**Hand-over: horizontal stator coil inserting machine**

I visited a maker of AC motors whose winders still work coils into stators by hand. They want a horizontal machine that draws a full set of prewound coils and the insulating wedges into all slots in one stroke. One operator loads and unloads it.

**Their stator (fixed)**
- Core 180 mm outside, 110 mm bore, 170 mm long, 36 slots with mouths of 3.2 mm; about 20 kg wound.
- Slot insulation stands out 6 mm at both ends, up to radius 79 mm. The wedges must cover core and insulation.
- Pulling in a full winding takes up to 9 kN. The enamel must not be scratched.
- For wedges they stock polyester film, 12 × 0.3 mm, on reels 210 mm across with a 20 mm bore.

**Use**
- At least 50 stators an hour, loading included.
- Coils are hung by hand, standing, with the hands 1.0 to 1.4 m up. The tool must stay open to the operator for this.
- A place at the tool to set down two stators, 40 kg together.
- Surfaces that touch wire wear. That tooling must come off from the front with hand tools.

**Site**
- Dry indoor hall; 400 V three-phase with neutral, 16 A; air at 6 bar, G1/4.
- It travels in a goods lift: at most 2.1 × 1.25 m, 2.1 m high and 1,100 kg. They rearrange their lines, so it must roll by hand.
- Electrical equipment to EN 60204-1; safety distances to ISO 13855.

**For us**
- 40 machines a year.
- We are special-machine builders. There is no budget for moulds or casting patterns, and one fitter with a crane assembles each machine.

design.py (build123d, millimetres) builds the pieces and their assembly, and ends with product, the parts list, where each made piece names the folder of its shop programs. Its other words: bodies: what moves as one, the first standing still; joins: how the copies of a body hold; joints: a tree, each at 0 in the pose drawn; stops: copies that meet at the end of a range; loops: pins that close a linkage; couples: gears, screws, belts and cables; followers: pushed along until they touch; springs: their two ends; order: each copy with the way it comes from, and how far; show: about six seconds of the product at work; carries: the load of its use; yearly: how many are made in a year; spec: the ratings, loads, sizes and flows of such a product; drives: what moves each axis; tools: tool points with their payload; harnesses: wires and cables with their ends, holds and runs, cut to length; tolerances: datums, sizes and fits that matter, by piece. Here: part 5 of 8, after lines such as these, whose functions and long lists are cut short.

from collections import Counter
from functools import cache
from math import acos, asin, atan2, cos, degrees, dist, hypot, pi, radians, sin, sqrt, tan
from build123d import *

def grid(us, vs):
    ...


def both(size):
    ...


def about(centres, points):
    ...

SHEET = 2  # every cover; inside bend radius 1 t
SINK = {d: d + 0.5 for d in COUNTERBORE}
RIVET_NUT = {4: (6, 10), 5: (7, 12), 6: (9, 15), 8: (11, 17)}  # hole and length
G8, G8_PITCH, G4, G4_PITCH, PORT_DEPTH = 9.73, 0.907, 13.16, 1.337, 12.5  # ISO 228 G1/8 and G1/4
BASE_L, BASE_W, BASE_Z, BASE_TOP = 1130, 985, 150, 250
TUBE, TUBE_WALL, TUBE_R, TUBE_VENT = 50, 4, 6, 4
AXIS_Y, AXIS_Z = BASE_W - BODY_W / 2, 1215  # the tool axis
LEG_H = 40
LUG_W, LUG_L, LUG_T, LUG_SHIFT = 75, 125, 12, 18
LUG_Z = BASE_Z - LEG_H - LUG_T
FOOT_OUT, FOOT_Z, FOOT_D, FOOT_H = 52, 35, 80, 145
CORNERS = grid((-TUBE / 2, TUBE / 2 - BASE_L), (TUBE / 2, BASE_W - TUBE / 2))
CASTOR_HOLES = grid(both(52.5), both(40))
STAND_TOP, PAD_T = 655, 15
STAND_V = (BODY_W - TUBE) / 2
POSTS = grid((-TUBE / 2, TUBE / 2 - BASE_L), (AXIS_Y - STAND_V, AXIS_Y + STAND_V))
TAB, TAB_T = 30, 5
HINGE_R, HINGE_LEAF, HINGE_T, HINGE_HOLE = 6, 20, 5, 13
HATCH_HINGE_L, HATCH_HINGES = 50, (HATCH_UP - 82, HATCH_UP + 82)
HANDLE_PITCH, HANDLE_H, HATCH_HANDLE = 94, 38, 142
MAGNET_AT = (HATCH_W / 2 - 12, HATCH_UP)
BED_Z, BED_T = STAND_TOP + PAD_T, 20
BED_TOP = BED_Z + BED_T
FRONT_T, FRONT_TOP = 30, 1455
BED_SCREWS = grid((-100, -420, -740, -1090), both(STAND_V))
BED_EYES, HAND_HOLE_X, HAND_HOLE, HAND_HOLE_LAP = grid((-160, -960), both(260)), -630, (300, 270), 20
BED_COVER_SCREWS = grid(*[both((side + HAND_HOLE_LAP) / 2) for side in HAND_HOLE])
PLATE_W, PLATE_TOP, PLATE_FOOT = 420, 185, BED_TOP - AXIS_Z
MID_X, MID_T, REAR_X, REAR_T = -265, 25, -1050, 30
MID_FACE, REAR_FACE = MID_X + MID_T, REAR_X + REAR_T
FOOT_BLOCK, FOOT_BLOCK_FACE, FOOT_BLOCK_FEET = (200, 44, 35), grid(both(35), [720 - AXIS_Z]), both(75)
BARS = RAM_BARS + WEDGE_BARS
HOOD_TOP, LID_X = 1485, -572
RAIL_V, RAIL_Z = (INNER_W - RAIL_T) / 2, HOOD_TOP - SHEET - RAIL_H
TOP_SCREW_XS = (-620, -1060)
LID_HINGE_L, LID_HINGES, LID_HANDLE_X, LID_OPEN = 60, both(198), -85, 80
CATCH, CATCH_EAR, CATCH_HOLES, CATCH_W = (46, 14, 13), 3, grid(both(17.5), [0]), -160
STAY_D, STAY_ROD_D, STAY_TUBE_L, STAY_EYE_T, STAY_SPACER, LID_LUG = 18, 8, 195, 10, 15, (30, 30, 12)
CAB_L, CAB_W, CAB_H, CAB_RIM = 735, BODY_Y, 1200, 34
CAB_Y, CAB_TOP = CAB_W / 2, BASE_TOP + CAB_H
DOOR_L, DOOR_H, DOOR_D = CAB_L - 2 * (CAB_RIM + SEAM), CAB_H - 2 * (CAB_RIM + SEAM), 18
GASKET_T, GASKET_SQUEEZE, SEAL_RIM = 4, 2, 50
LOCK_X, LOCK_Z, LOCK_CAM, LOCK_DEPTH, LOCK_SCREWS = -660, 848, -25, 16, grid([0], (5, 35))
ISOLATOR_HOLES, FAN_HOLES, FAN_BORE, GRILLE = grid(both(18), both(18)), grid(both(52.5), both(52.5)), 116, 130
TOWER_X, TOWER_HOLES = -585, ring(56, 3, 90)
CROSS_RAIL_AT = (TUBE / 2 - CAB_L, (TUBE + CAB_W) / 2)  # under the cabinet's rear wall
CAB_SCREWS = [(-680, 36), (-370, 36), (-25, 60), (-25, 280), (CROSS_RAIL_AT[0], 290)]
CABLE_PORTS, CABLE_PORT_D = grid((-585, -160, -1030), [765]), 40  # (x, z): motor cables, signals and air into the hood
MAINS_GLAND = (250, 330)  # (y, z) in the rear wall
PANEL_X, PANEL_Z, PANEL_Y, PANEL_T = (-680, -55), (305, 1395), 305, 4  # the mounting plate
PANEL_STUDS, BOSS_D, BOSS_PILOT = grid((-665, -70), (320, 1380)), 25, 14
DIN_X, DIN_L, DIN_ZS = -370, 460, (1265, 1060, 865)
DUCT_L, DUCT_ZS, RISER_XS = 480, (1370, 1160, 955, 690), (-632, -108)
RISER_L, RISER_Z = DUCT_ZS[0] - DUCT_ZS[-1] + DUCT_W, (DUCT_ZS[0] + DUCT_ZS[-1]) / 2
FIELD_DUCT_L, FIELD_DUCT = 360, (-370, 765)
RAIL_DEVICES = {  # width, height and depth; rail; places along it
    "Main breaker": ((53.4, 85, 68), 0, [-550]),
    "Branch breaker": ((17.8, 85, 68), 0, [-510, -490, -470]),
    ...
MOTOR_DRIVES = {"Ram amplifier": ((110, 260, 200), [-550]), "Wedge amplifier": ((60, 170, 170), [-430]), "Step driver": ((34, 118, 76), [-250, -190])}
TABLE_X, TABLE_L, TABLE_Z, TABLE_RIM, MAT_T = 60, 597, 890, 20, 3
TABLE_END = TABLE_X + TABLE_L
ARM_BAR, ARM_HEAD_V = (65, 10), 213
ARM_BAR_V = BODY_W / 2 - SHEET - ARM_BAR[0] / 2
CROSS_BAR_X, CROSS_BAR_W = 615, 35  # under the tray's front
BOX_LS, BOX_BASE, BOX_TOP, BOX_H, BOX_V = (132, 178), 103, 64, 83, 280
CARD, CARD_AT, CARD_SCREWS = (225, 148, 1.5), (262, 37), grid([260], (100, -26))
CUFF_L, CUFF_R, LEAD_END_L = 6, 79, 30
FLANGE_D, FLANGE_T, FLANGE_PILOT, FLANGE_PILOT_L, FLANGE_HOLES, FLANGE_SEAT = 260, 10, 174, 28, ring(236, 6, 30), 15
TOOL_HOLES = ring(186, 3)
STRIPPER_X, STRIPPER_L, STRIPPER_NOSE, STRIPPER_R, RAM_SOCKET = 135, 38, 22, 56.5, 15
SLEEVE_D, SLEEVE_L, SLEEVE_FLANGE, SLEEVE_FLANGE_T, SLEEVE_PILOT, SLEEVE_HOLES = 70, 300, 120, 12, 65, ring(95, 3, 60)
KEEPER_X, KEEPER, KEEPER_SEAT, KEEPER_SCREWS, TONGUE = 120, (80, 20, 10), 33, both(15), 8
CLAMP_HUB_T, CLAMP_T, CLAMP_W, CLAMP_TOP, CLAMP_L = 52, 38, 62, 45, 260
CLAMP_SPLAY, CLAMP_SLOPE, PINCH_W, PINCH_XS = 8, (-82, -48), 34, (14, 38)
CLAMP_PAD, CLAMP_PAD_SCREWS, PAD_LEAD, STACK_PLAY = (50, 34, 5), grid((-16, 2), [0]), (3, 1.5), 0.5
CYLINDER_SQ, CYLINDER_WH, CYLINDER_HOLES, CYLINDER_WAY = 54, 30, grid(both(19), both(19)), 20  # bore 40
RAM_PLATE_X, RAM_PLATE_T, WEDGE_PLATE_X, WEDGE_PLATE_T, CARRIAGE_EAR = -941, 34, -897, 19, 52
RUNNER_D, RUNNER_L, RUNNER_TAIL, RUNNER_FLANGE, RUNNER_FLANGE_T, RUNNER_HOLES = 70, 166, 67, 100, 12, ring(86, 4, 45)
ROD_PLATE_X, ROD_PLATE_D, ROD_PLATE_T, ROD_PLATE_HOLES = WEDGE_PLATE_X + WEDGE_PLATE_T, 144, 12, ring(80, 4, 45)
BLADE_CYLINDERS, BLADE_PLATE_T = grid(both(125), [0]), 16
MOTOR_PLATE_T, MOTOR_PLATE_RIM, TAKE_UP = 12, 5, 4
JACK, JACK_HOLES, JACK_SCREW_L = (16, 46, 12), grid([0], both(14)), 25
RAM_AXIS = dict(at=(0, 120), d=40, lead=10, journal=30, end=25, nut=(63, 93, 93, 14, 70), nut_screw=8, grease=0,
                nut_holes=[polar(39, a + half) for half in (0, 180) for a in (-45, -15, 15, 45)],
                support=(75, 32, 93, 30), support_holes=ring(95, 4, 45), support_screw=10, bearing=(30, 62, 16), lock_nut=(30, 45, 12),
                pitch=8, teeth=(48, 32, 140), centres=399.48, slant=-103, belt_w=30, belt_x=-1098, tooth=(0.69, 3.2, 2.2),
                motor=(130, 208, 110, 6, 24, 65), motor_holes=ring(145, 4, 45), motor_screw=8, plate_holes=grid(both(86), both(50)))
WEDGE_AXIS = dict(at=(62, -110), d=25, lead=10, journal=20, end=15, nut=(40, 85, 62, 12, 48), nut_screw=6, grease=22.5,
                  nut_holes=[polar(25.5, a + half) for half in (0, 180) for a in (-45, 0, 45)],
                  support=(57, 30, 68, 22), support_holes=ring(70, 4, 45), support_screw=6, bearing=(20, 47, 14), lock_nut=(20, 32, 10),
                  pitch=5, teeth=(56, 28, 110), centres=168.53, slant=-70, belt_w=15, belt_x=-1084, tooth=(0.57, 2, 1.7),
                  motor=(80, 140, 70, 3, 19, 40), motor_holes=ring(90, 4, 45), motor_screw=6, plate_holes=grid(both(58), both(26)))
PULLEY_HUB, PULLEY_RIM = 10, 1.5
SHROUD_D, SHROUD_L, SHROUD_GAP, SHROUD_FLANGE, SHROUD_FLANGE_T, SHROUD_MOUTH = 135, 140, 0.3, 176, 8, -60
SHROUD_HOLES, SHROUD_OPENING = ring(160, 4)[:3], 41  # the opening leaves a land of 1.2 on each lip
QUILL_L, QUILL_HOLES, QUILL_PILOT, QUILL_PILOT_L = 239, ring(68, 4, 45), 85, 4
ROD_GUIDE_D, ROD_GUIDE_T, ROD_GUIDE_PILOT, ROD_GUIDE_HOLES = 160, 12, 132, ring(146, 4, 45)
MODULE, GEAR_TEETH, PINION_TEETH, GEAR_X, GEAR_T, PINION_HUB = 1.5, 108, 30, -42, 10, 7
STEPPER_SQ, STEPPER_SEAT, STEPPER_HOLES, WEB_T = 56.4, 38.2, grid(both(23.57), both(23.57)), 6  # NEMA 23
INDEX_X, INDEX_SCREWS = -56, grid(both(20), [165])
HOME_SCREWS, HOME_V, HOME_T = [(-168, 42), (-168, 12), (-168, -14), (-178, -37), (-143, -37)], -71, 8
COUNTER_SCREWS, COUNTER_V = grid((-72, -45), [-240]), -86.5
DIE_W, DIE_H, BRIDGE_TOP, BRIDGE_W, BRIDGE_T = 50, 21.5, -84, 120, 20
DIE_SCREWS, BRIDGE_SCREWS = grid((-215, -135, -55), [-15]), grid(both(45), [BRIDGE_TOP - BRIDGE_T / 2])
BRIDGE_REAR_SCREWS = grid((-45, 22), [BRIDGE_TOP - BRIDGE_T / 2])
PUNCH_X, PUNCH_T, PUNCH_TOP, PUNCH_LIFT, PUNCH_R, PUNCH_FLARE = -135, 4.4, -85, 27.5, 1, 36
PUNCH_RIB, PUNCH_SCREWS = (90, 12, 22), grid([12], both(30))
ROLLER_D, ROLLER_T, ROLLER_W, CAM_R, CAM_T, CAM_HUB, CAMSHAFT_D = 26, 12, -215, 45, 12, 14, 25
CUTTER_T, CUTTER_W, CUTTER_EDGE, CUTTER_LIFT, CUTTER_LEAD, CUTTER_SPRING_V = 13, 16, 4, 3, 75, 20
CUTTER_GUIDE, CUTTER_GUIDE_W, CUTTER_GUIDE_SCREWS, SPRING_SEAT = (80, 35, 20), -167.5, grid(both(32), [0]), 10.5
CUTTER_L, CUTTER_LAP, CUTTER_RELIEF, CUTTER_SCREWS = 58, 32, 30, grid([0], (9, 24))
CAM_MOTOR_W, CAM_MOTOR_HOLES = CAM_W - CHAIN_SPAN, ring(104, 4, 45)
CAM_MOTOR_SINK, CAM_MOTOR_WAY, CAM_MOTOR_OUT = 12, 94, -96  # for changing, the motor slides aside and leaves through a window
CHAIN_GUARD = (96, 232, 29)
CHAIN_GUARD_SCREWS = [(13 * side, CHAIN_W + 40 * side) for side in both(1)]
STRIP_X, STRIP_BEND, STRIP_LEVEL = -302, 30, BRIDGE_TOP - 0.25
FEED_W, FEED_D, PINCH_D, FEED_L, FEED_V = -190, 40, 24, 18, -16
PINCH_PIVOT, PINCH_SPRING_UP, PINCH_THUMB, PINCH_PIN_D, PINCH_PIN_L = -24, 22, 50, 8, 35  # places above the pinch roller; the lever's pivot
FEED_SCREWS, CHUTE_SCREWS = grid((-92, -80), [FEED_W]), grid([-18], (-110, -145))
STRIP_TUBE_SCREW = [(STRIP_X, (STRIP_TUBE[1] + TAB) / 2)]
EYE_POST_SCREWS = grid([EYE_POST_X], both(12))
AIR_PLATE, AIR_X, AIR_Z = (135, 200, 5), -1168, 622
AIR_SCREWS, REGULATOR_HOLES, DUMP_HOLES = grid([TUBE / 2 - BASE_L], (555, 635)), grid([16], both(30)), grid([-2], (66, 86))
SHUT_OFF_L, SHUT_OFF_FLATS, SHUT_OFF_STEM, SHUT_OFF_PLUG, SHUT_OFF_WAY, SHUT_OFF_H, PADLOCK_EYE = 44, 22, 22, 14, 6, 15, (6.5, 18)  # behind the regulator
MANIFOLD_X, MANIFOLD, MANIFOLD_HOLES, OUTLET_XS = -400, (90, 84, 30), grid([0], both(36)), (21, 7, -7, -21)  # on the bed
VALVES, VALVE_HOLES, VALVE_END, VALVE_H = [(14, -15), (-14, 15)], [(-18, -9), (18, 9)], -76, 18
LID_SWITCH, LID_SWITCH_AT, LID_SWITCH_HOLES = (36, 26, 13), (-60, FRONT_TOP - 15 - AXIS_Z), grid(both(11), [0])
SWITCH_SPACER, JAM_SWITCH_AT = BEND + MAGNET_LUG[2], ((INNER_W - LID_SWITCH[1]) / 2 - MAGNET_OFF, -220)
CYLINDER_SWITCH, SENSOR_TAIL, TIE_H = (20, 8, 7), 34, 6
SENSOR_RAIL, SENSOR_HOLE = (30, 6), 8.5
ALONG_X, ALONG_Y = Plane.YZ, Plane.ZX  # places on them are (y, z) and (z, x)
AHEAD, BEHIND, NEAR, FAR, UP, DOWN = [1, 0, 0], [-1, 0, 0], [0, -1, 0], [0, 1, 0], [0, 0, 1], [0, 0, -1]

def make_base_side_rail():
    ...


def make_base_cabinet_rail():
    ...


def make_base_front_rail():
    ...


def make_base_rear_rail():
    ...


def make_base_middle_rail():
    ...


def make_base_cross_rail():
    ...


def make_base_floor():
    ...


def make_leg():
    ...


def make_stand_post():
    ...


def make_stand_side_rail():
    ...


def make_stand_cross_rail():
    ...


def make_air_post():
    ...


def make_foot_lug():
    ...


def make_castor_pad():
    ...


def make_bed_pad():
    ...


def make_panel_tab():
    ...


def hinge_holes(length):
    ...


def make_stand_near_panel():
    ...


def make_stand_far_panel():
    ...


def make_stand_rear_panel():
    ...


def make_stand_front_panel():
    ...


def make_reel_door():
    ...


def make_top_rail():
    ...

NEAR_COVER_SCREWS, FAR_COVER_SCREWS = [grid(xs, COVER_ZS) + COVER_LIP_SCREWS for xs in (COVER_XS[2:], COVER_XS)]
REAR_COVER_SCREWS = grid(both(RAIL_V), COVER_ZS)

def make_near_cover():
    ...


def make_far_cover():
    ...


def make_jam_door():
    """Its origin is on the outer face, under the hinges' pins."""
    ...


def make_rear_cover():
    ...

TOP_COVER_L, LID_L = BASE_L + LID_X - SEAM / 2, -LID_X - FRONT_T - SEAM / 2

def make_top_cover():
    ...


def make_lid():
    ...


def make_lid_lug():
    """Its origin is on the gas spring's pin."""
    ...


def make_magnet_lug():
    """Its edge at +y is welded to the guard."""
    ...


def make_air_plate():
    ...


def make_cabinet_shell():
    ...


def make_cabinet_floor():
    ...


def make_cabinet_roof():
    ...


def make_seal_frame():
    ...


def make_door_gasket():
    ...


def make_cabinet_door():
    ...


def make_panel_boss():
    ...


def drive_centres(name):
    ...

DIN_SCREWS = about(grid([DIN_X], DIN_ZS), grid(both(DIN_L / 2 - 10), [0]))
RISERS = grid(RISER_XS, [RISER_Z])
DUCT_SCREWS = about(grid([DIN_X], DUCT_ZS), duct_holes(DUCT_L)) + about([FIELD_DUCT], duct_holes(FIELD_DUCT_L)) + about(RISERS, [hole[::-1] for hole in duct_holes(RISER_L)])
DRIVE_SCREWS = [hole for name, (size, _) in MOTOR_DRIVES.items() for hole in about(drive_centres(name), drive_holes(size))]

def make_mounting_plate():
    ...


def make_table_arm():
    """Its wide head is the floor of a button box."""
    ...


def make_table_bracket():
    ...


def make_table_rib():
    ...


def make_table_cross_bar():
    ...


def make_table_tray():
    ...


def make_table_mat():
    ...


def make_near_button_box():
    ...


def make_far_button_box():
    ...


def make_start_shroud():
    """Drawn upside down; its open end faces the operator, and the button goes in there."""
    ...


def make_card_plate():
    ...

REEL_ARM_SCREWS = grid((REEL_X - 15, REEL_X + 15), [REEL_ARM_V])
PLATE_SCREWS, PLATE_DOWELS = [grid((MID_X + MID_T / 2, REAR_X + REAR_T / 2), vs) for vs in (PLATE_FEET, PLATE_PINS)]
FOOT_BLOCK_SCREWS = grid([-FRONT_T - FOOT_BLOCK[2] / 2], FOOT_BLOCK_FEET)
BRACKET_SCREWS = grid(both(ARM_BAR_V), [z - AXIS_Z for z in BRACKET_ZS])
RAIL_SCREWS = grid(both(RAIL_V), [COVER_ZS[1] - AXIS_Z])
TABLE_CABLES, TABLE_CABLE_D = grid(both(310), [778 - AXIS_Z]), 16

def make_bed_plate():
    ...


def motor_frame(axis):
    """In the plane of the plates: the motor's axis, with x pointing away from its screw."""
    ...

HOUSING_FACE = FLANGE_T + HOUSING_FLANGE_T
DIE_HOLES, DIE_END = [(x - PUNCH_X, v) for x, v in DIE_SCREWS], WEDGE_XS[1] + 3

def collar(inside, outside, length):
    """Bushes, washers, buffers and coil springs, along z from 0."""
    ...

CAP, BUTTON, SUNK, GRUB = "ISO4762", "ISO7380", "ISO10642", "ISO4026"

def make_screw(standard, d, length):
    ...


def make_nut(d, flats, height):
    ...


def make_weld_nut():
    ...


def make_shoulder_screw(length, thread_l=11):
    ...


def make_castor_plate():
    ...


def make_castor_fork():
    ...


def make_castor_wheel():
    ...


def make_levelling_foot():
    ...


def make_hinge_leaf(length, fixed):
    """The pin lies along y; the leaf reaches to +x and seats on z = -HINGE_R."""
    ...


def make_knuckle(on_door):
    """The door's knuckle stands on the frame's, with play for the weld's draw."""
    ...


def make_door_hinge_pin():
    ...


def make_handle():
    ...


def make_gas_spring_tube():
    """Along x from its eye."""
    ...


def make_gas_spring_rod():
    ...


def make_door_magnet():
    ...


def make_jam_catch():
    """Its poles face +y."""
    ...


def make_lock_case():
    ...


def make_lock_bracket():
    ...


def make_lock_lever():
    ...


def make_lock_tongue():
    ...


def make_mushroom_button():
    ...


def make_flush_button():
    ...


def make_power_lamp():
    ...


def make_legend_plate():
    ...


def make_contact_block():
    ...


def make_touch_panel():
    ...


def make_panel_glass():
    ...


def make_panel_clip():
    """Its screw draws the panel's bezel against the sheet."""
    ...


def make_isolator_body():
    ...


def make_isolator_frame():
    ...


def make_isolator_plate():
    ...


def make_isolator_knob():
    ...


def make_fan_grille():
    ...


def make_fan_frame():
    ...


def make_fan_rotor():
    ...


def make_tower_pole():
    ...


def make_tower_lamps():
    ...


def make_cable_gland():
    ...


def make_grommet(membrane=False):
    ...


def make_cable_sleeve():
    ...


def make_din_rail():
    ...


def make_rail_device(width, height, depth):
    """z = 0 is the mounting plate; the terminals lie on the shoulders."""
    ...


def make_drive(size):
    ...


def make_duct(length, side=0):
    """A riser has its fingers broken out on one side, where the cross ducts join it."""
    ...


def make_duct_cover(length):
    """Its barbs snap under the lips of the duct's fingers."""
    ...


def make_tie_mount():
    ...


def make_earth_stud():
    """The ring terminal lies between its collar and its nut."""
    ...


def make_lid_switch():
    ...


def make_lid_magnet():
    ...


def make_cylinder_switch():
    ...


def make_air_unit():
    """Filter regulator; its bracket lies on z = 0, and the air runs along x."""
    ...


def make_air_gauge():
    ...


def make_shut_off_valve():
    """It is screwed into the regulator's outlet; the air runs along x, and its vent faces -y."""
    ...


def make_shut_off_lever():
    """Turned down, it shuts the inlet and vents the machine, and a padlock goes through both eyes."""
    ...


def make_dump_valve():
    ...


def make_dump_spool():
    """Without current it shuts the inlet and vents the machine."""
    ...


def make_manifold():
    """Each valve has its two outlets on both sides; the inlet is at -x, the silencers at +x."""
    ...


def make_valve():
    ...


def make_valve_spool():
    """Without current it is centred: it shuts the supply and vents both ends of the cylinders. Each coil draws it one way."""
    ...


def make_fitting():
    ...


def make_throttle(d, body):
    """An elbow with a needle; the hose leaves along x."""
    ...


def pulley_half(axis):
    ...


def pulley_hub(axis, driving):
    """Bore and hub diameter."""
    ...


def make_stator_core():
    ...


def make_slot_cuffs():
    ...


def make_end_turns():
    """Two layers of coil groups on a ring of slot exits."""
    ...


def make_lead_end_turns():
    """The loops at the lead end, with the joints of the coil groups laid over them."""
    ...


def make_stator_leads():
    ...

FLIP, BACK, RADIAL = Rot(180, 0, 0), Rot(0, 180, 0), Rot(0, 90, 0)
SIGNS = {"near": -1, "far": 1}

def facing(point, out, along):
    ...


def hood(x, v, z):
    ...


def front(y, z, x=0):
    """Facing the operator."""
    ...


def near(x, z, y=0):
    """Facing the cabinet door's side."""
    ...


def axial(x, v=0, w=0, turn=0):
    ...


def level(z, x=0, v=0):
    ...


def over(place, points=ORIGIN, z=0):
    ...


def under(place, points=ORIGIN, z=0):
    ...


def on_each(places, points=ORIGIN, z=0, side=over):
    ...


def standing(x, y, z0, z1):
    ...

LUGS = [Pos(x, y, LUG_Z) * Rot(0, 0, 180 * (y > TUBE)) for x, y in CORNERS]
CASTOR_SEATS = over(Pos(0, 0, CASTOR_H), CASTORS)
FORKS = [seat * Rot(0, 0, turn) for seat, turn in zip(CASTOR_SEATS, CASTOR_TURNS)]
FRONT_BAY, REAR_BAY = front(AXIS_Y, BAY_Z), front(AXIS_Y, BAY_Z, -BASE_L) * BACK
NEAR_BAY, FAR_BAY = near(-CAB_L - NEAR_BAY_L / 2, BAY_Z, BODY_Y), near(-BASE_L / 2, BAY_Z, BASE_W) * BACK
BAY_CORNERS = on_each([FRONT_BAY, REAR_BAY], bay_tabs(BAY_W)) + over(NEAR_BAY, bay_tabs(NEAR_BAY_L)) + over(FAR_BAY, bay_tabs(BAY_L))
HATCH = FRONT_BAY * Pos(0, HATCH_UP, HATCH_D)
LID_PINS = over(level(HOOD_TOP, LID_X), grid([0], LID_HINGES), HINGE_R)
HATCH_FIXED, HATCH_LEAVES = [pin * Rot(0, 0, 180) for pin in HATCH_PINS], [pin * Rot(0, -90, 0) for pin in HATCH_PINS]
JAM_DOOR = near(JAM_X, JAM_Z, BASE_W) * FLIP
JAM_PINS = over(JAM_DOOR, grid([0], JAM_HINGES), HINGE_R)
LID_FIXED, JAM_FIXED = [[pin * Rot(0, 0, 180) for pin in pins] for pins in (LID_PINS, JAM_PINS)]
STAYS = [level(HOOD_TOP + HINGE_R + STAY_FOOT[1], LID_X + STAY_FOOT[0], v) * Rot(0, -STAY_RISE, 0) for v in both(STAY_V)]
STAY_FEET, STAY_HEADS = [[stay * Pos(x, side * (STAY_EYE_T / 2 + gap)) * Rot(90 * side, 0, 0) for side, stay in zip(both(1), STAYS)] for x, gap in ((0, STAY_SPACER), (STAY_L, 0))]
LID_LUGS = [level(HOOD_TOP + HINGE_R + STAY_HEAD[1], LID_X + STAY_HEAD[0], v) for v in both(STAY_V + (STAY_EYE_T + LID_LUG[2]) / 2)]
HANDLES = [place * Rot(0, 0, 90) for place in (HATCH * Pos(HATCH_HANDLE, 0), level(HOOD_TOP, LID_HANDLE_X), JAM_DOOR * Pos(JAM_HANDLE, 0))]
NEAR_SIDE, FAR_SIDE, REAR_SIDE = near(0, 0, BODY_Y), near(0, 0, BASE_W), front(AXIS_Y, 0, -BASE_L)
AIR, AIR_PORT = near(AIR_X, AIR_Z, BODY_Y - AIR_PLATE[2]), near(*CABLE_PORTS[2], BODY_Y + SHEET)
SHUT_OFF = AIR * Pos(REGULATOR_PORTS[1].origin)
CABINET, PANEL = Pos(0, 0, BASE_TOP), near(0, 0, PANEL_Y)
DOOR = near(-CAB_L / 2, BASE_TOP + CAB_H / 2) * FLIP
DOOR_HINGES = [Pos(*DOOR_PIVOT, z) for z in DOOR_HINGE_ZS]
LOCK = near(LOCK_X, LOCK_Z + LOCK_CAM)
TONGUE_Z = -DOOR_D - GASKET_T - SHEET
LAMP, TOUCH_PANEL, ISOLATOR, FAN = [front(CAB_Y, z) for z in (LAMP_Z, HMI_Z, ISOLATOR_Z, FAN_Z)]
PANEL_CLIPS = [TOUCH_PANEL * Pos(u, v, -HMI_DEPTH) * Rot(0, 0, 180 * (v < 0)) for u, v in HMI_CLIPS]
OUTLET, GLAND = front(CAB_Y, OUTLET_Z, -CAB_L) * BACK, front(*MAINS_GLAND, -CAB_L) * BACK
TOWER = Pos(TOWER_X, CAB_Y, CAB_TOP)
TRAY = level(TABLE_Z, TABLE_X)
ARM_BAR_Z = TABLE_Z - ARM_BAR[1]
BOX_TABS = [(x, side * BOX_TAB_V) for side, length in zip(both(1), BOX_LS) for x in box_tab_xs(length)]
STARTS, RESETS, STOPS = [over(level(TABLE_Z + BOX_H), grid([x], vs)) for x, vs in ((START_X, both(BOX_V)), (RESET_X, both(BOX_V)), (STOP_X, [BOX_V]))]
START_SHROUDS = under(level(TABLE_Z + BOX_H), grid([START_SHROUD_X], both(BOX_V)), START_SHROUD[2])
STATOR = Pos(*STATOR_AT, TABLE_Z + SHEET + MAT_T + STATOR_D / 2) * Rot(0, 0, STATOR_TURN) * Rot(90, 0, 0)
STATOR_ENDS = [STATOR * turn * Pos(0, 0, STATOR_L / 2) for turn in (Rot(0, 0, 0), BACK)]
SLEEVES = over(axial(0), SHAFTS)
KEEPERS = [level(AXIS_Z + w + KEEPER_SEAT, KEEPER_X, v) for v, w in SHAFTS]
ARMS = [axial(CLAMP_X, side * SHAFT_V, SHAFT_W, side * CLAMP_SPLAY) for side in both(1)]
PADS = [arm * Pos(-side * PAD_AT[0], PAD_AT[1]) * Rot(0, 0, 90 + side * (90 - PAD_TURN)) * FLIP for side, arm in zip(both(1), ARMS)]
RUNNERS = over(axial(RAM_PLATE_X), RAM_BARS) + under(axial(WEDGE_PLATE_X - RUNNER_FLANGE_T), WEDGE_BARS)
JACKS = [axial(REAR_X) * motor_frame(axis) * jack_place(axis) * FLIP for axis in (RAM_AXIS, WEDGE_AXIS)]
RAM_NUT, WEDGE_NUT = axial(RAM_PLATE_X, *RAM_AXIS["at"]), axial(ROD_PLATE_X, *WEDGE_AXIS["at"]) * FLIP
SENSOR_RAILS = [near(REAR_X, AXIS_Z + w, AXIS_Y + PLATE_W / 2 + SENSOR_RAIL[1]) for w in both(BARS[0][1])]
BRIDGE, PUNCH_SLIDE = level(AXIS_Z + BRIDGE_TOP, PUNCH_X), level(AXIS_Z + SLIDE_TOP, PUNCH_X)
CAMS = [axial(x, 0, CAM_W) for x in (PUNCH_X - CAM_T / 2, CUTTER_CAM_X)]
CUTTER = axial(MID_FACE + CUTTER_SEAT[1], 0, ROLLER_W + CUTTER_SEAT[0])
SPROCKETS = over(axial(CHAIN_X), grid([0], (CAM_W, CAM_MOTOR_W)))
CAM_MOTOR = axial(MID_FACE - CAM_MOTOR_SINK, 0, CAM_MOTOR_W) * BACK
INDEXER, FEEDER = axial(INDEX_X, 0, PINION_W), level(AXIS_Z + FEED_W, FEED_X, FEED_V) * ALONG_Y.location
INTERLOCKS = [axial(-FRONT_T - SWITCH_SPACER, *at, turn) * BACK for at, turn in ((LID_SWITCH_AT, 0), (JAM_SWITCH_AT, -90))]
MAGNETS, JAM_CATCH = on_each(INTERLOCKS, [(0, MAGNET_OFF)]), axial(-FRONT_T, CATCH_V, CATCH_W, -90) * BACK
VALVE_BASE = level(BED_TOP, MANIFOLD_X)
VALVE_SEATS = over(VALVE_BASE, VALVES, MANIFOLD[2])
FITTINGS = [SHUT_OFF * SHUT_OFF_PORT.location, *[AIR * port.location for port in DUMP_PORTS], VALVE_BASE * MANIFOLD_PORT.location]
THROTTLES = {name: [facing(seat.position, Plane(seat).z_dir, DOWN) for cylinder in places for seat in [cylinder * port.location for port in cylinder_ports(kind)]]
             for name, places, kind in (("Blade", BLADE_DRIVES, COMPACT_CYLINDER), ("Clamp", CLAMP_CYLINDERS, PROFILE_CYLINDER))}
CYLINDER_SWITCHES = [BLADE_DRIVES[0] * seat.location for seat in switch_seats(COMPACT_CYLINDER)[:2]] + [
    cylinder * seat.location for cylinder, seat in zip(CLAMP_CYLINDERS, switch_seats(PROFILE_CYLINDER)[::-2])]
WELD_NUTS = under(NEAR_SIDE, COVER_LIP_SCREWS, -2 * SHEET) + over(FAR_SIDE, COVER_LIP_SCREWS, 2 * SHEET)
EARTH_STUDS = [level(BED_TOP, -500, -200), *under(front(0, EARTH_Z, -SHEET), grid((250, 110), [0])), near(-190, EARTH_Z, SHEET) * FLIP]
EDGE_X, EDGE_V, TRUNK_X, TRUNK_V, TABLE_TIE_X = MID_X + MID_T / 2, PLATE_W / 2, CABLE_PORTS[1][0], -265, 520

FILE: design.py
TIES = {  # where cables and hoses are tied down, and to what
    **{f"{name} {k}": (facing(hood(x, v, BED_TOP), UP, along), "Bed plate-1") for name, k, x, v, along in (
        ("cross", 1, TRUNK_X, -150, FAR), ("cross", 2, TRUNK_X, 150, FAR), ("rear", 1, -330, TRUNK_V, AHEAD), ("rear", 2, -620, TRUNK_V, AHEAD), ("rear", 3, -880, TRUNK_V, AHEAD),
        ("air", 1, -880, -235, AHEAD), ("air", 2, -680, -235, AHEAD), ("servo", 1, -730, -175, AHEAD), ("servo", 2, -850, 30, FAR))},
    **{f"{side} {k}": (facing(hood(EDGE_X, SIGNS[side] * EDGE_V, z), (0, SIGNS[side], 0), UP), "Mid plate-1")
       for side, zs in (("near", (890, 1110, 1200, 1320)), ("far", (890, 1030, 1230))) for k, z in enumerate(zs, 1)},
    **{f"{side} hoses {k}": (facing(hood(MID_FACE, sign * (EDGE_V - 20), z), AHEAD, UP), "Mid plate-1") for side, sign in SIGNS.items() for k, z in ((1, 900), (2, 990))},
    **{f"{name} {k}": (facing(hood(x, EDGE_V + SENSOR_RAIL[1], AXIS_Z + w), FAR, AHEAD), f"Sensor rail-{rail}")
       for rail, name, w in zip((1, 2), ("low", "high"), both(BARS[0][1])) for k, x in ((1, -440), (2, -790))},
    **{f"{side} table {k}": (facing(hood(x, sign * v, ARM_BAR_Z), DOWN, AHEAD), f"Table arm-{arm}")
       for arm, (side, sign) in enumerate(SIGNS.items(), 1) for k, x, v in ((1, 170, 312), (2, TABLE_TIE_X, 304))},
    **{f"floor {k}": (facing((x, MAINS_GLAND[0], BASE_TOP + SHEET), UP, AHEAD), "Cabinet floor-1") for k, x in ((1, -480), (2, -200))},
    **{name: (facing((-SHEET, y, z), BEHIND, UP), "Cabinet shell-1") for name, y, z in (("wall 1", MAINS_GLAND[0], 470), ("wall 2", MAINS_GLAND[0], 720), ("fan tie", 200, 540))},
    "tower tie": (facing((-520, 190, CAB_TOP - SHEET), DOWN, AHEAD), "Cabinet roof-1"),
    "home tie": (facing(hood(-170, BLADE_CYLINDERS[0][0], AXIS_Z + (CYLINDER_SQ - 3) / 2), UP, FAR), "Blade cylinder-1"),
    "lid tie": (facing(hood(-FRONT_T, -135, AXIS_Z + LID_SWITCH_AT[1] - 8), BEHIND, FAR), "Front plate-1"),
    "top tie": (facing(hood(EDGE_X, -165, AXIS_Z + PLATE_TOP), UP, FAR), "Mid plate-1"),
    **{name: (facing(hood(x, -150, BED_TOP), UP, FAR), "Bed plate-1") for name, x in (("valve tie", -450), ("air 3", -570))},
    "jam tie": (facing(hood(-FRONT_T, JAM_SWITCH_AT[0], AXIS_Z + JAM_SWITCH_AT[1] - 80), BEHIND, UP), "Front plate-1"),
}


def on_screw(axis, x):
    return axial(x, *axis["at"], axis["slant"])


def on_motor(axis, x):
    return axial(x) * motor_frame(axis)


def axis_screws(name, axis, nut, support_length):
    pulleys = on_screw(axis, axis["belt_x"]), on_motor(axis, axis["belt_x"])
    return {
        f"{name} nut screw": (CAP, axis["nut_screw"], 30, under(nut, axis["nut_holes"], -axis["nut"][3])),
        f"{name} support screw": (CAP, axis["support_screw"], support_length, over(axial(REAR_FACE, *axis["at"]), axis["support_holes"], axis["support"][3] - SINK[axis["support_screw"]])),
        f"{name} motor screw": (CAP, axis["motor_screw"], 20, over(on_motor(axis, REAR_X), axis["motor_holes"], 12)),
        f"{name} take-up screw": (CAP, 8, 30, under(on_motor(axis, REAR_X), [(u, v) for v, u in axis["plate_holes"]], -MOTOR_PLATE_T)),
        f"{name} pulley screw": (GRUB, 6, 8, [pulley * Pos(pulley_hub(axis, k)[0] / 2 + 8, 0, pulley_half(axis) + PULLEY_HUB / 2) * RADIAL for k, pulley in enumerate(pulleys)]),
    }


# Standard, thread, length, and the seat of each head. Set screws, studs and the screws of carriages and knives get medium threadlocker
SCREWS = {
    "Castor screw": (CAP, 10, 16, on_each(CASTOR_SEATS, CASTOR_HOLES, -5, under)),
    "Panel screw": (BUTTON, 5, 8, BAY_CORNERS),
    "Hinge screw": (SUNK, 4, 16, on_each(HATCH_FIXED + HATCH_LEAVES, hinge_holes(HATCH_HINGE_L), HINGE_T - HINGE_R)
                    + on_each(LID_FIXED + LID_PINS + JAM_FIXED + JAM_PINS, hinge_holes(LID_HINGE_L), HINGE_T - HINGE_R)),
    "Handle screw": (BUTTON, 6, 12, on_each(HANDLES, grid(both(HANDLE_PITCH / 2), [0]), -SHEET, under)),
    "Bed screw": (CAP, 10, 30, over(level(BED_TOP), BED_SCREWS)),
    "Bed cover screw": (BUTTON, 5, 10, under(level(BED_Z - SHEET, HAND_HOLE_X), BED_COVER_SCREWS)),
    "Upright screw": (CAP, 12, 40, under(level(BED_Z), PLATE_SCREWS)),
    "Foot block screw": (CAP, 12, 50, over(level(BED_TOP + FOOT_BLOCK[1] - SINK[12]), FOOT_BLOCK_SCREWS)),
    "Front plate screw": (CAP, 12, 40, over(axial(-SINK[12]), FOOT_BLOCK_FACE)),
    "Guide bar screw": (CAP, 16, 35, under(axial(REAR_X + SINK[16]), BARS)),
    "Top rail screw": (CAP, 6, 35, over(axial(-SINK[6]), RAIL_SCREWS)),
    "Side cover screw": (BUTTON, 5, 10, over(NEAR_SIDE, NEAR_COVER_SCREWS) + under(FAR_SIDE, FAR_COVER_SCREWS)),
    "Rear cover screw": (BUTTON, 5, 10, under(REAR_SIDE, REAR_COVER_SCREWS)),
    "Top cover screw": (BUTTON, 5, 10, over(level(HOOD_TOP), grid(TOP_SCREW_XS, both(RAIL_V)))),
    "Air plate screw": (BUTTON, 6, 20, over(NEAR_SIDE, AIR_SCREWS, AIR_PLATE[2])),
    "Air unit screw": (BUTTON, 5, 8, over(AIR, REGULATOR_HOLES, 2)),
    "Dump valve screw": (CAP, 4, 30, over(AIR, DUMP_HOLES, 26)),
    "Manifold screw": (CAP, 4, 40, over(VALVE_BASE, MANIFOLD_HOLES, MANIFOLD[2])),
    "Valve screw": (CAP, 3, 25, on_each(VALVE_SEATS, VALVE_HOLES, VALVE_H)),
    "Cylinder switch screw": (CAP, 3, 10, on_each(CYLINDER_SWITCHES, z=CYLINDER_SWITCH[2])),
    "Lid switch screw": (CAP, 4, 35, on_each(INTERLOCKS, LID_SWITCH_HOLES, LID_SWITCH[2])),
    "Magnet screw": (CAP, 4, 20, on_each(MAGNETS, LID_SWITCH_HOLES, LID_SWITCH[2])),  # ISO 14119: these and the switches' screws get high-strength threadlocker
    "Catch screw": (CAP, 3, 10, over(JAM_CATCH, CATCH_HOLES, CATCH_EAR)),
    "Cabinet screw": (CAP, 8, 20, over(CABINET, CAB_SCREWS, SHEET)),
    "Mounting plate screw": (CAP, 8, 20, over(PANEL, PANEL_STUDS)),
    "Rail and duct screw": (BUTTON, 4, 8, over(PANEL, DIN_SCREWS, 1) + over(PANEL, DUCT_SCREWS, 2)),
    "Drive screw": (CAP, 5, 16, over(PANEL, DRIVE_SCREWS, 4)),
    "Clip screw": (BUTTON, 4, 10, on_each(PANEL_CLIPS, z=-3, side=under) + under(near(LOCK_X, LOCK_Z), LOCK_SCREWS, -LOCK_DEPTH - SHEET)),
    "Isolator screw": (CAP, 4, 16, over(ISOLATOR, ISOLATOR_HOLES, 4)),
    "Fan screw": (SUNK, 4, 40, over(FAN, FAN_HOLES, 9)),
    "Outlet screw": (SUNK, 4, 20, over(OUTLET, FAN_HOLES, 9)),
    "Tower screw": (BUTTON, 4, 16, over(TOWER, TOWER_HOLES, 4)),
    "Lock screw": (BUTTON, 5, 8, under(LOCK, z=TONGUE_Z - 3)),
    "Table screw": (CAP, 10, 30, over(axial(ARM_BAR[1]), BRACKET_SCREWS)),
    "Button box screw": (BUTTON, 5, 16, under(level(ARM_BAR_Z), BOX_TABS)),
    "Card screw": (BUTTON, 5, 10, over(axial(CARD[2]), CARD_SCREWS)),
    "Tool flange screw": (BUTTON, 8, 20, over(axial(FLANGE_T / 2), FLANGE_HOLES)),
    "Tool change screw": (CAP, 8, 14, over(axial(HOUSING_FACE - SINK[8]), TOOL_HOLES)),
    "Stripper bolt": (CAP, 10, 55, [axial(STRIPPER_X + STRIPPER_L + STRIPPER_NOSE - SINK[10])]),
    "Ram bolt": (CAP, 12, 50, under(axial(RAM_PLATE_X))),
    "Runner screw": (CAP, 6, 25, on_each(RUNNERS[:2], RUNNER_HOLES, -RUNNER_FLANGE_T, under) + on_each(RUNNERS[2:], RUNNER_HOLES)),
    "Rod plate screw": (CAP, 6, 20, over(axial(ROD_PLATE_X + ROD_PLATE_T - SINK[6]), ROD_PLATE_HOLES)),
    "Blade cylinder screw": (CAP, 6, 30, under(axial(MID_X + SINK[6]), about(BLADE_CYLINDERS, CYLINDER_HOLES))),
    **axis_screws("Ram", RAM_AXIS, RAM_NUT, 40),
    **axis_screws("Wedge", WEDGE_AXIS, WEDGE_NUT, 30),
    "Jack block screw": (CAP, 6, 16, on_each(JACKS, JACK_HOLES, JACK[2] - SINK[6])),
    "Jack screw": (CAP, 6, JACK_SCREW_L, [jack * facing((-JACK[0] / 2 - TAKE_UP, 0, JACK[2] / 2), BEHIND, FAR) for jack in JACKS]),
    "Sensor rail screw": (CAP, 6, 16, on_each(SENSOR_RAILS, grid((REAR_T / 2, MID_X + MID_T / 2 - REAR_X), [0]), side=under)),
    "Sleeve screw": (SUNK, 10, 35, on_each(SLEEVES, SLEEVE_HOLES, SLEEVE_FLANGE_T)),  # class 10.9 at 55 N m: the flange stays shut to 1700 N m, and works at 1150
    "Keeper screw": (CAP, 6, 16, on_each(KEEPERS, grid(KEEPER_SCREWS, [0]), KEEPER[2])),
    "Pinch screw": (CAP, 8, 45, [arm * Pos(side * (CLAMP_W / 2 - SINK[8]), PINCH_W, x) * Rot(0, 90 * side, 0) for side, arm in zip(both(1), ARMS) for x in PINCH_XS]),
    "Pad screw": (SUNK, 4, 12, on_each(PADS, CLAMP_PAD_SCREWS, CLAMP_PAD[2])),
    "Rod guide screw": (CAP, 5, 16, under(axial(MID_X + SINK[5]), ROD_GUIDE_HOLES)),
    "Quill screw": (CAP, 6, 30, under(axial(MID_X + SINK[6]), QUILL_HOLES)),
    "Shroud screw": (CAP, 5, 16, over(axial(MID_FACE + SHROUD_FLANGE_T), SHROUD_HOLES)),
    "Index bracket screw": (CAP, 8, 35, over(axial(-SINK[8]), INDEX_SCREWS)),
    "Sensor bracket screw": (CAP, 6, 30, over(axial(-SINK[6]), HOME_SCREWS + COUNTER_SCREWS)),
    "Stepper screw": (CAP, 5, 10, on_each([INDEXER, FEEDER], STEPPER_HOLES, -5, under)),
    "Stepper set screw": (GRUB, 4, 6, [place * Pos(0, 9.5, z) * Rot(-90, 0, 0) for place, z in ((INDEXER, GEAR_X - PINION_HUB / 2 - INDEX_X), (FEEDER, -FEED_V))]),
    "Bridge front screw": (CAP, 8, 35, over(axial(-SINK[8]), BRIDGE_SCREWS)),
    "Bridge rear screw": (CAP, 8, 30, under(axial(MID_X + SINK[8]), BRIDGE_REAR_SCREWS)),
    "Die screw": (CAP, 5, 25, under(BRIDGE, DIE_HOLES, SINK[5] - BRIDGE_T)),
    "Punch screw": (CAP, 6, 16, under(PUNCH_SLIDE * ALONG_Y.location, PUNCH_SCREWS, -PUNCH_T / 2)),
    "Cutter screw": (SUNK, 4, 10, over(CUTTER, CUTTER_SCREWS, CUTTER_EDGE)),
    "Cutter guide screw": (CAP, 6, 25, over(axial(MID_FACE + CUTTER_GUIDE[2] - SINK[6], 0, CUTTER_GUIDE_W), CUTTER_GUIDE_SCREWS)),
    "Cam set screw": (GRUB, 6, 8, [place * Pos(CAMSHAFT_D / 2 + 8, 0, CAM_T + CAM_HUB / 2) * RADIAL for place in CAMS]),
    "Sprocket set screw": (GRUB, 6, 8, [place * Pos(15.5, 0, 12) * RADIAL for place in SPROCKETS]),
    "Cam motor screw": (CAP, 6, 20, over(CAM_MOTOR, CAM_MOTOR_HOLES, MID_T - CAM_MOTOR_SINK - SINK[6])),
    "Chain guard screw": (BUTTON, 4, 40, under(axial(MID_X - CHAIN_GUARD[2]), CHAIN_GUARD_SCREWS)),
    "Feed bracket screw": (CAP, 6, 25, under(axial(MID_X - 12), FEED_SCREWS)),
    "Chute screw": (CAP, 5, 50, under(axial(STRIP_X - 8 + SINK[5]), CHUTE_SCREWS)),
    "Strip tube screw": (CAP, 5, 30, over(level(BED_TOP), STRIP_TUBE_SCREW)),
    "Sensor post screw": (CAP, 5, 30, under(level(BED_Z), EYE_POST_SCREWS)),
    "Reel arm screw": (CAP, 8, 35, over(level(BED_TOP), REEL_ARM_SCREWS)),
}
RIVETED = {"Cabinet": SHEET, "Air plate": AIR_PLATE[2], "Drive": 4, "Hinge": HINGE_T, "Outlet": 9, "Tower": 4}  # screws that go into rivet nuts, and the thickness that they clamp


def copies(piece, places):
    return [place * piece for place in places]


def screws(name):
    *size, seats = SCREWS[name]
    return copies(make_screw(*size), seats)


def rivet_nuts(name):
    _, d, _, seats = SCREWS[f"{name} screw"]
    return copies(collar(d, *RIVET_NUT[d]), on_each(seats, z=-RIVETED[name], side=under))


def rail_devices(name):
    size, rail, xs = RAIL_DEVICES[name]
    return copies(make_rail_device(*size), over(PANEL, grid(xs, [DIN_ZS[rail]])))


def motor_drives(name):
    return copies(make_drive(MOTOR_DRIVES[name][0]), over(PANEL, drive_centres(name)))


if __name__ == "__main__":
    assembly = Compound(children=[
        Pos(-BASE_L / 2, TUBE / 2, BASE_Z) * make_base_cabinet_rail(),  # Base cabinet rail-1
        Pos(-BASE_L / 2, BASE_W - TUBE / 2, BASE_Z) * Rot(0, 0, 180) * make_base_side_rail(),  # Base side rail-1
        Pos(-TUBE / 2, BASE_W / 2, BASE_Z) * Rot(0, 0, 90) * make_base_front_rail(),  # Base front rail-1
        Pos(TUBE / 2 - BASE_L, BASE_W / 2, BASE_Z) * Rot(0, 0, -90) * make_base_rear_rail(),  # Base rear rail-1
        level(BASE_Z, -BASE_L / 2, -STAND_V) * make_base_middle_rail(),  # Base middle rail-1
        Pos(*CROSS_RAIL_AT, BASE_Z) * Rot(0, 0, 90) * make_base_cross_rail(),  # Base cross rail-1
        Pos(-BASE_L / 2, BASE_W / 2, BASE_Z - SHEET) * make_base_floor(),  # Base floor-1
        *copies(make_leg(), [standing(*at, BASE_Z - LEG_H, BASE_Z) for at in CORNERS]),  # Leg
        *copies(make_foot_lug(), LUGS),  # Foot lug
        *copies(make_levelling_foot(), on_each(LUGS, [(0, -FOOT_OUT)], FOOT_Z - LUG_Z)),  # Levelling foot
        *copies(make_nut(16, 24, 14.8), on_each(LUGS, [(0, -FOOT_OUT)], LUG_T)),  # Foot nut
        *copies(make_castor_pad(), CASTOR_SEATS),  # Castor pad
        *copies(make_castor_plate(), CASTOR_SEATS),  # Castor plate
        *copies(make_castor_fork(), FORKS),  # Castor fork
        *copies(make_castor_wheel(), FORKS),  # Castor wheel
        *copies(make_stand_post(), [standing(*POSTS[k], BASE_TOP, STAND_TOP) for k in (0, 1, 3)]),  # Stand post
        standing(*POSTS[2], BASE_TOP, STAND_TOP) * make_air_post(),  # Air post-1
        *copies(make_stand_side_rail(), [level(STAND_TOP - TUBE, -BASE_L / 2, v) for v in both(STAND_V)]),  # Stand side rail
        *copies(make_stand_cross_rail(), [level(STAND_TOP - TUBE, x) * Rot(0, 0, 90) for x, _ in POSTS[::2]]),  # Stand cross rail
        *copies(make_bed_pad(), [level(STAND_TOP, 0, v) for v in both(STAND_V)]),  # Bed pad
        *copies(make_panel_tab(), on_each(BAY_CORNERS, z=-SHEET - TAB_T) + over(level(TABLE_Z), BOX_TABS) + over(level(BED_Z - TAB_T), STRIP_TUBE_SCREW)),  # Panel tab
        FRONT_BAY * make_stand_front_panel(),  # Stand front panel-1
        REAR_BAY * make_stand_rear_panel(),  # Stand rear panel-1
        NEAR_BAY * make_stand_near_panel(),  # Stand near panel-1
        FAR_BAY * make_stand_far_panel(),  # Stand far panel-1
        HATCH * FLIP * make_reel_door(),  # Reel door-1
        *copies(make_hinge_leaf(HATCH_HINGE_L, True), HATCH_FIXED),  # Reel door hinge
        *copies(make_hinge_leaf(HATCH_HINGE_L, False), HATCH_LEAVES),  # Reel door leaf
        FRONT_BAY * Pos(*MAGNET_AT) * make_door_magnet(),  # Door magnet-1
        *copies(make_handle(), HANDLES),  # Handle

        *copies(make_top_rail(), [level(RAIL_Z, 0, v) for v in both(RAIL_V)]),  # Top rail
        NEAR_SIDE * Pos(0, BED_Z, -SHEET) * make_near_cover(),  # Near cover-1
        FAR_SIDE * Pos(0, BED_Z) * make_far_cover(),  # Far cover-1
        REAR_SIDE * Pos(0, BED_Z) * make_rear_cover(),  # Rear cover-1
        JAM_DOOR * make_jam_door(),  # Jam door-1
        *copies(make_hinge_leaf(LID_HINGE_L, True), JAM_FIXED),  # Jam door hinge
        *copies(make_hinge_leaf(LID_HINGE_L, False), JAM_PINS),  # Jam door leaf
        JAM_CATCH * make_jam_catch(),  # Jam door catch-1
        *copies(make_weld_nut(), WELD_NUTS),  # Weld nut
        level(HOOD_TOP, TOP_COVER_L / 2 - BASE_L) * FLIP * make_top_cover(),  # Top cover-1
        level(HOOD_TOP, -FRONT_T - LID_L / 2) * BACK * make_lid(),  # Lid-1
        *copies(make_hinge_leaf(LID_HINGE_L, True), LID_FIXED),  # Lid hinge
        *copies(make_hinge_leaf(LID_HINGE_L, False), LID_PINS),  # Lid leaf
        *copies(make_lid_lug(), LID_LUGS),  # Lid lug

        *copies(make_gas_spring_tube(), STAYS),  # Gas spring tube
        *copies(make_gas_spring_rod(), STAYS),  # Gas spring rod
        *copies(collar(PINCH_PIN_D + 0.1, 13, STAY_SPACER), STAY_FEET),  # Stay spacer
        *copies(make_shoulder_screw(STAY_SPACER + STAY_EYE_T), STAY_FEET),  # Stay foot pin
        *copies(make_shoulder_screw(STAY_EYE_T), STAY_HEADS),  # Stay head pin
        AIR * Pos(0, 0, -AIR_PLATE[2]) * make_air_plate(),  # Air plate-1
        AIR * make_air_unit(),  # Filter regulator-1
        AIR * make_air_gauge(),  # Air gauge-1
        SHUT_OFF * make_shut_off_valve(),  # Lockout valve-1
        SHUT_OFF * Pos(SHUT_OFF_STEM, 0) * make_shut_off_lever(),  # Lockout lever-1
        AIR * make_dump_valve(),  # Dump valve-1
        AIR * make_dump_spool(),  # Dump spool-1
        VALVE_BASE * make_manifold(),  # Manifold-1
        *copies(make_valve(), VALVE_SEATS),  # Solenoid valve
        *copies(make_valve_spool(), VALVE_SEATS),  # Valve spool
        *copies(make_fitting(), FITTINGS),  # Air fitting
        *copies(make_throttle(G8, 14), THROTTLES["Blade"]),  # Blade throttle
        *copies(make_throttle(G4, 18), THROTTLES["Clamp"]),  # Clamp throttle

        CABINET * make_cabinet_shell(),  # Cabinet shell-1
        CABINET * make_cabinet_floor(),  # Cabinet floor-1
        Pos(0, 0, CAB_TOP) * make_cabinet_roof(),  # Cabinet roof-1
        DOOR * Pos(0, 0, DOOR_D + GASKET_T) * make_seal_frame(),  # Seal frame-1
        DOOR * Pos(0, 0, DOOR_D) * make_door_gasket(),  # Door gasket-1
        DOOR * make_cabinet_door(),  # Cabinet door-1
        *copies(make_knuckle(False), DOOR_HINGES),  # Frame knuckle
        *copies(make_knuckle(True), DOOR_HINGES),  # Door knuckle
        *copies(make_door_hinge_pin(), DOOR_HINGES),  # Door hinge pin
        near(LOCK_X, LOCK_Z) * make_lock_case(),  # Lock case-1
        near(LOCK_X, LOCK_Z) * make_lock_bracket(),  # Lock bracket-1
        LOCK * make_lock_lever(),  # Lock lever-1
        LOCK * Pos(0, 0, TONGUE_Z) * make_lock_tongue(),  # Lock tongue-1
        LAMP * make_legend_plate(),  # Legend plate-1
        LAMP * Pos(0, 0, 1) * make_power_lamp(),  # Power lamp-1
        LAMP * Pos(0, 0, -SHEET) * make_contact_block(),  # Lamp block-1
        TOUCH_PANEL * make_touch_panel(),  # Touch panel-1
        TOUCH_PANEL * make_panel_glass(),  # Panel glass-1
        *copies(make_panel_clip(), PANEL_CLIPS),  # Panel clip
        ISOLATOR * make_isolator_body(),  # Isolator-1
        ISOLATOR * make_isolator_frame(),  # Isolator frame-1
        ISOLATOR * make_isolator_plate(),  # Isolator plate-1
        ISOLATOR * make_isolator_knob(),  # Isolator knob-1
        *copies(make_fan_grille(), [FAN, OUTLET]),  # Filter grille
        FAN * Pos(0, 0, -SHEET) * make_fan_frame(),  # Fan frame-1
        FAN * Pos(0, 0, -SHEET) * make_fan_rotor(),  # Fan rotor-1
        *copies(make_nut(4, 7, 3.2), under(FAN, FAN_HOLES, -SHEET - 25)),  # Fan nut
        *rivet_nuts("Outlet"),  # Outlet rivet nut
        *rivet_nuts("Tower"),  # Tower rivet nut
        *rivet_nuts("Hinge"),  # Hinge rivet nut
        FRONT_BAY * Pos(*MAGNET_AT, -SHEET) * FLIP * make_nut(4, 7, 3.2),  # Magnet nut-1
        *rivet_nuts("Cabinet"),  # Cabinet rivet nut
        *rivet_nuts("Air plate"),  # Air plate rivet nut
        *rivet_nuts("Drive"),  # Drive rivet nut
        TOWER * make_tower_pole(),  # Tower pole-1
        TOWER * make_tower_lamps(),  # Tower lamps-1
        GLAND * make_cable_gland(),  # Mains gland-1
        GLAND * Pos(0, 0, -SHEET) * FLIP * make_nut(25, 32, 6),  # Gland nut-1
        *copies(make_grommet(), over(NEAR_SIDE, CABLE_PORTS[:2])),  # Grommet
        AIR_PORT * make_grommet(membrane=True),  # Air grommet-1
        *copies(make_panel_boss(), over(near(0, 0, CAB_W - SHEET), PANEL_STUDS)),  # Panel boss
        PANEL * Pos(0, PANEL_Z[0]) * make_mounting_plate(),  # Mounting plate-1
        *copies(make_din_rail(), over(PANEL, grid([DIN_X], DIN_ZS))),  # DIN rail
        *copies(make_duct(DUCT_L), over(PANEL, grid([DIN_X], DUCT_ZS))),  # Duct
        PANEL * Pos(*RISERS[0]) * Rot(0, 0, 90) * make_duct(RISER_L, -1),  # Power duct-1
        PANEL * Pos(*RISERS[1]) * Rot(0, 0, 90) * make_duct(RISER_L, 1),  # Signal duct-1
        PANEL * Pos(*FIELD_DUCT) * make_duct(FIELD_DUCT_L),  # Field duct-1
        *copies(make_duct_cover(DUCT_L), over(PANEL, grid([DIN_X], DUCT_ZS))),  # Duct cover
        *copies(make_duct_cover(RISER_L), [place * Rot(0, 0, 90) for place in over(PANEL, RISERS)]),  # Riser cover
        PANEL * Pos(*FIELD_DUCT) * make_duct_cover(FIELD_DUCT_L),  # Field duct cover-1
        *rail_devices("Main breaker"),  # Main breaker
        *rail_devices("Branch breaker"),  # Branch breaker
        *rail_devices("Contactor"),  # Contactor
        *rail_devices("Power supply"),  # Power supply
        *rail_devices("Earth block"),  # Earth block
        *rail_devices("Neutral block"),  # Neutral block
        *rail_devices("Cam relay"),  # Cam relay
        *rail_devices("Run capacitor"),  # Run capacitor
        *rail_devices("Control breaker"),  # Control breaker
        *rail_devices("Safety relay"),  # Safety relay
        *rail_devices("IO module"),  # IO module
        *rail_devices("PLC"),  # PLC
        *rail_devices("Terminal"),  # Terminal
        *rail_devices("End clamp"),  # End clamp
        *motor_drives("Ram amplifier"),  # Ram amplifier
        *motor_drives("Wedge amplifier"),  # Wedge amplifier
        *motor_drives("Step driver"),  # Step driver
        *copies(make_earth_stud(), EARTH_STUDS),  # Earth stud
        *copies(make_tie_mount(), [seat for seat, _ in TIES.values()]),  # Tie mount
        *copies(make_cylinder_switch(), CYLINDER_SWITCHES),  # Cylinder switch
        *copies(collar(4.3, 8, SWITCH_SPACER), on_each(INTERLOCKS, LID_SWITCH_HOLES, side=under)),  # Switch spacer
        *copies(make_magnet_lug(), MAGNETS),  # Magnet lug
        INTERLOCKS[0] * make_lid_switch(),  # Lid switch-1
        MAGNETS[0] * make_lid_magnet(),  # Lid magnet-1
        INTERLOCKS[1] * make_lid_switch(),  # Jam door switch-1
        MAGNETS[1] * make_lid_magnet(),  # Jam door magnet-1
        level(TABLE_Z - ARM_BAR[1] / 2, 0, -ARM_BAR_V) * FLIP * make_table_arm(),  # Table arm-1
        level(TABLE_Z - ARM_BAR[1] / 2, 0, ARM_BAR_V) * make_table_arm(),  # Table arm-2
        *copies(make_table_bracket(), [front(AXIS_Y + v, ARM_BAR_Z) for v in both(ARM_BAR_V)]),  # Table bracket
        *copies(make_table_rib(), [near(ARM_BAR[1], ARM_BAR_Z, AXIS_Y + v) for v in both(ARM_BAR_V - 22)]),  # Table rib
        level(ARM_BAR_Z, CROSS_BAR_X) * make_table_cross_bar(),  # Table cross bar-1
        TRAY * make_table_tray(),  # Table tray-1
        TRAY * Pos(0, 0, SHEET) * make_table_mat(),  # Table mat-1
        level(TABLE_Z, TABLE_END, -BOX_V) * make_near_button_box(),  # Near button box-1
        level(TABLE_Z, TABLE_END, BOX_V) * make_far_button_box(),  # Far button box-1
        *copies(make_start_shroud(), START_SHROUDS),  # Start shroud
        *copies(make_mushroom_button(), STARTS),  # Start button
        *copies(make_flush_button(), RESETS),  # Reset button
        STOPS[0] * make_mushroom_button(),  # Emergency stop-1
        *copies(make_contact_block(), on_each(STARTS + RESETS + STOPS, z=-SHEET)),  # Contact block
        *copies(make_cable_sleeve(), over(axial(0), TABLE_CABLES)),  # Sleeve grommet
        axial(0, *CARD_AT) * make_card_plate(),  # Card plate-1
        STATOR * make_stator_core(),  # Stator core-1
        *copies(make_slot_cuffs(), STATOR_ENDS),  # Slot cuffs
        STATOR_ENDS[0] * Pos(0, 0, CUFF_L) * make_end_turns(),  # End turns-1
        STATOR_ENDS[1] * Pos(0, 0, CUFF_L) * make_lead_end_turns(),  # Lead end turns-1
        STATOR_ENDS[1] * Pos(0, 0, CUFF_L + LEAD_END_L) * make_stator_leads(),  # Stator leads-1

        level(BED_Z) * make_bed_plate(),  # Bed plate-1
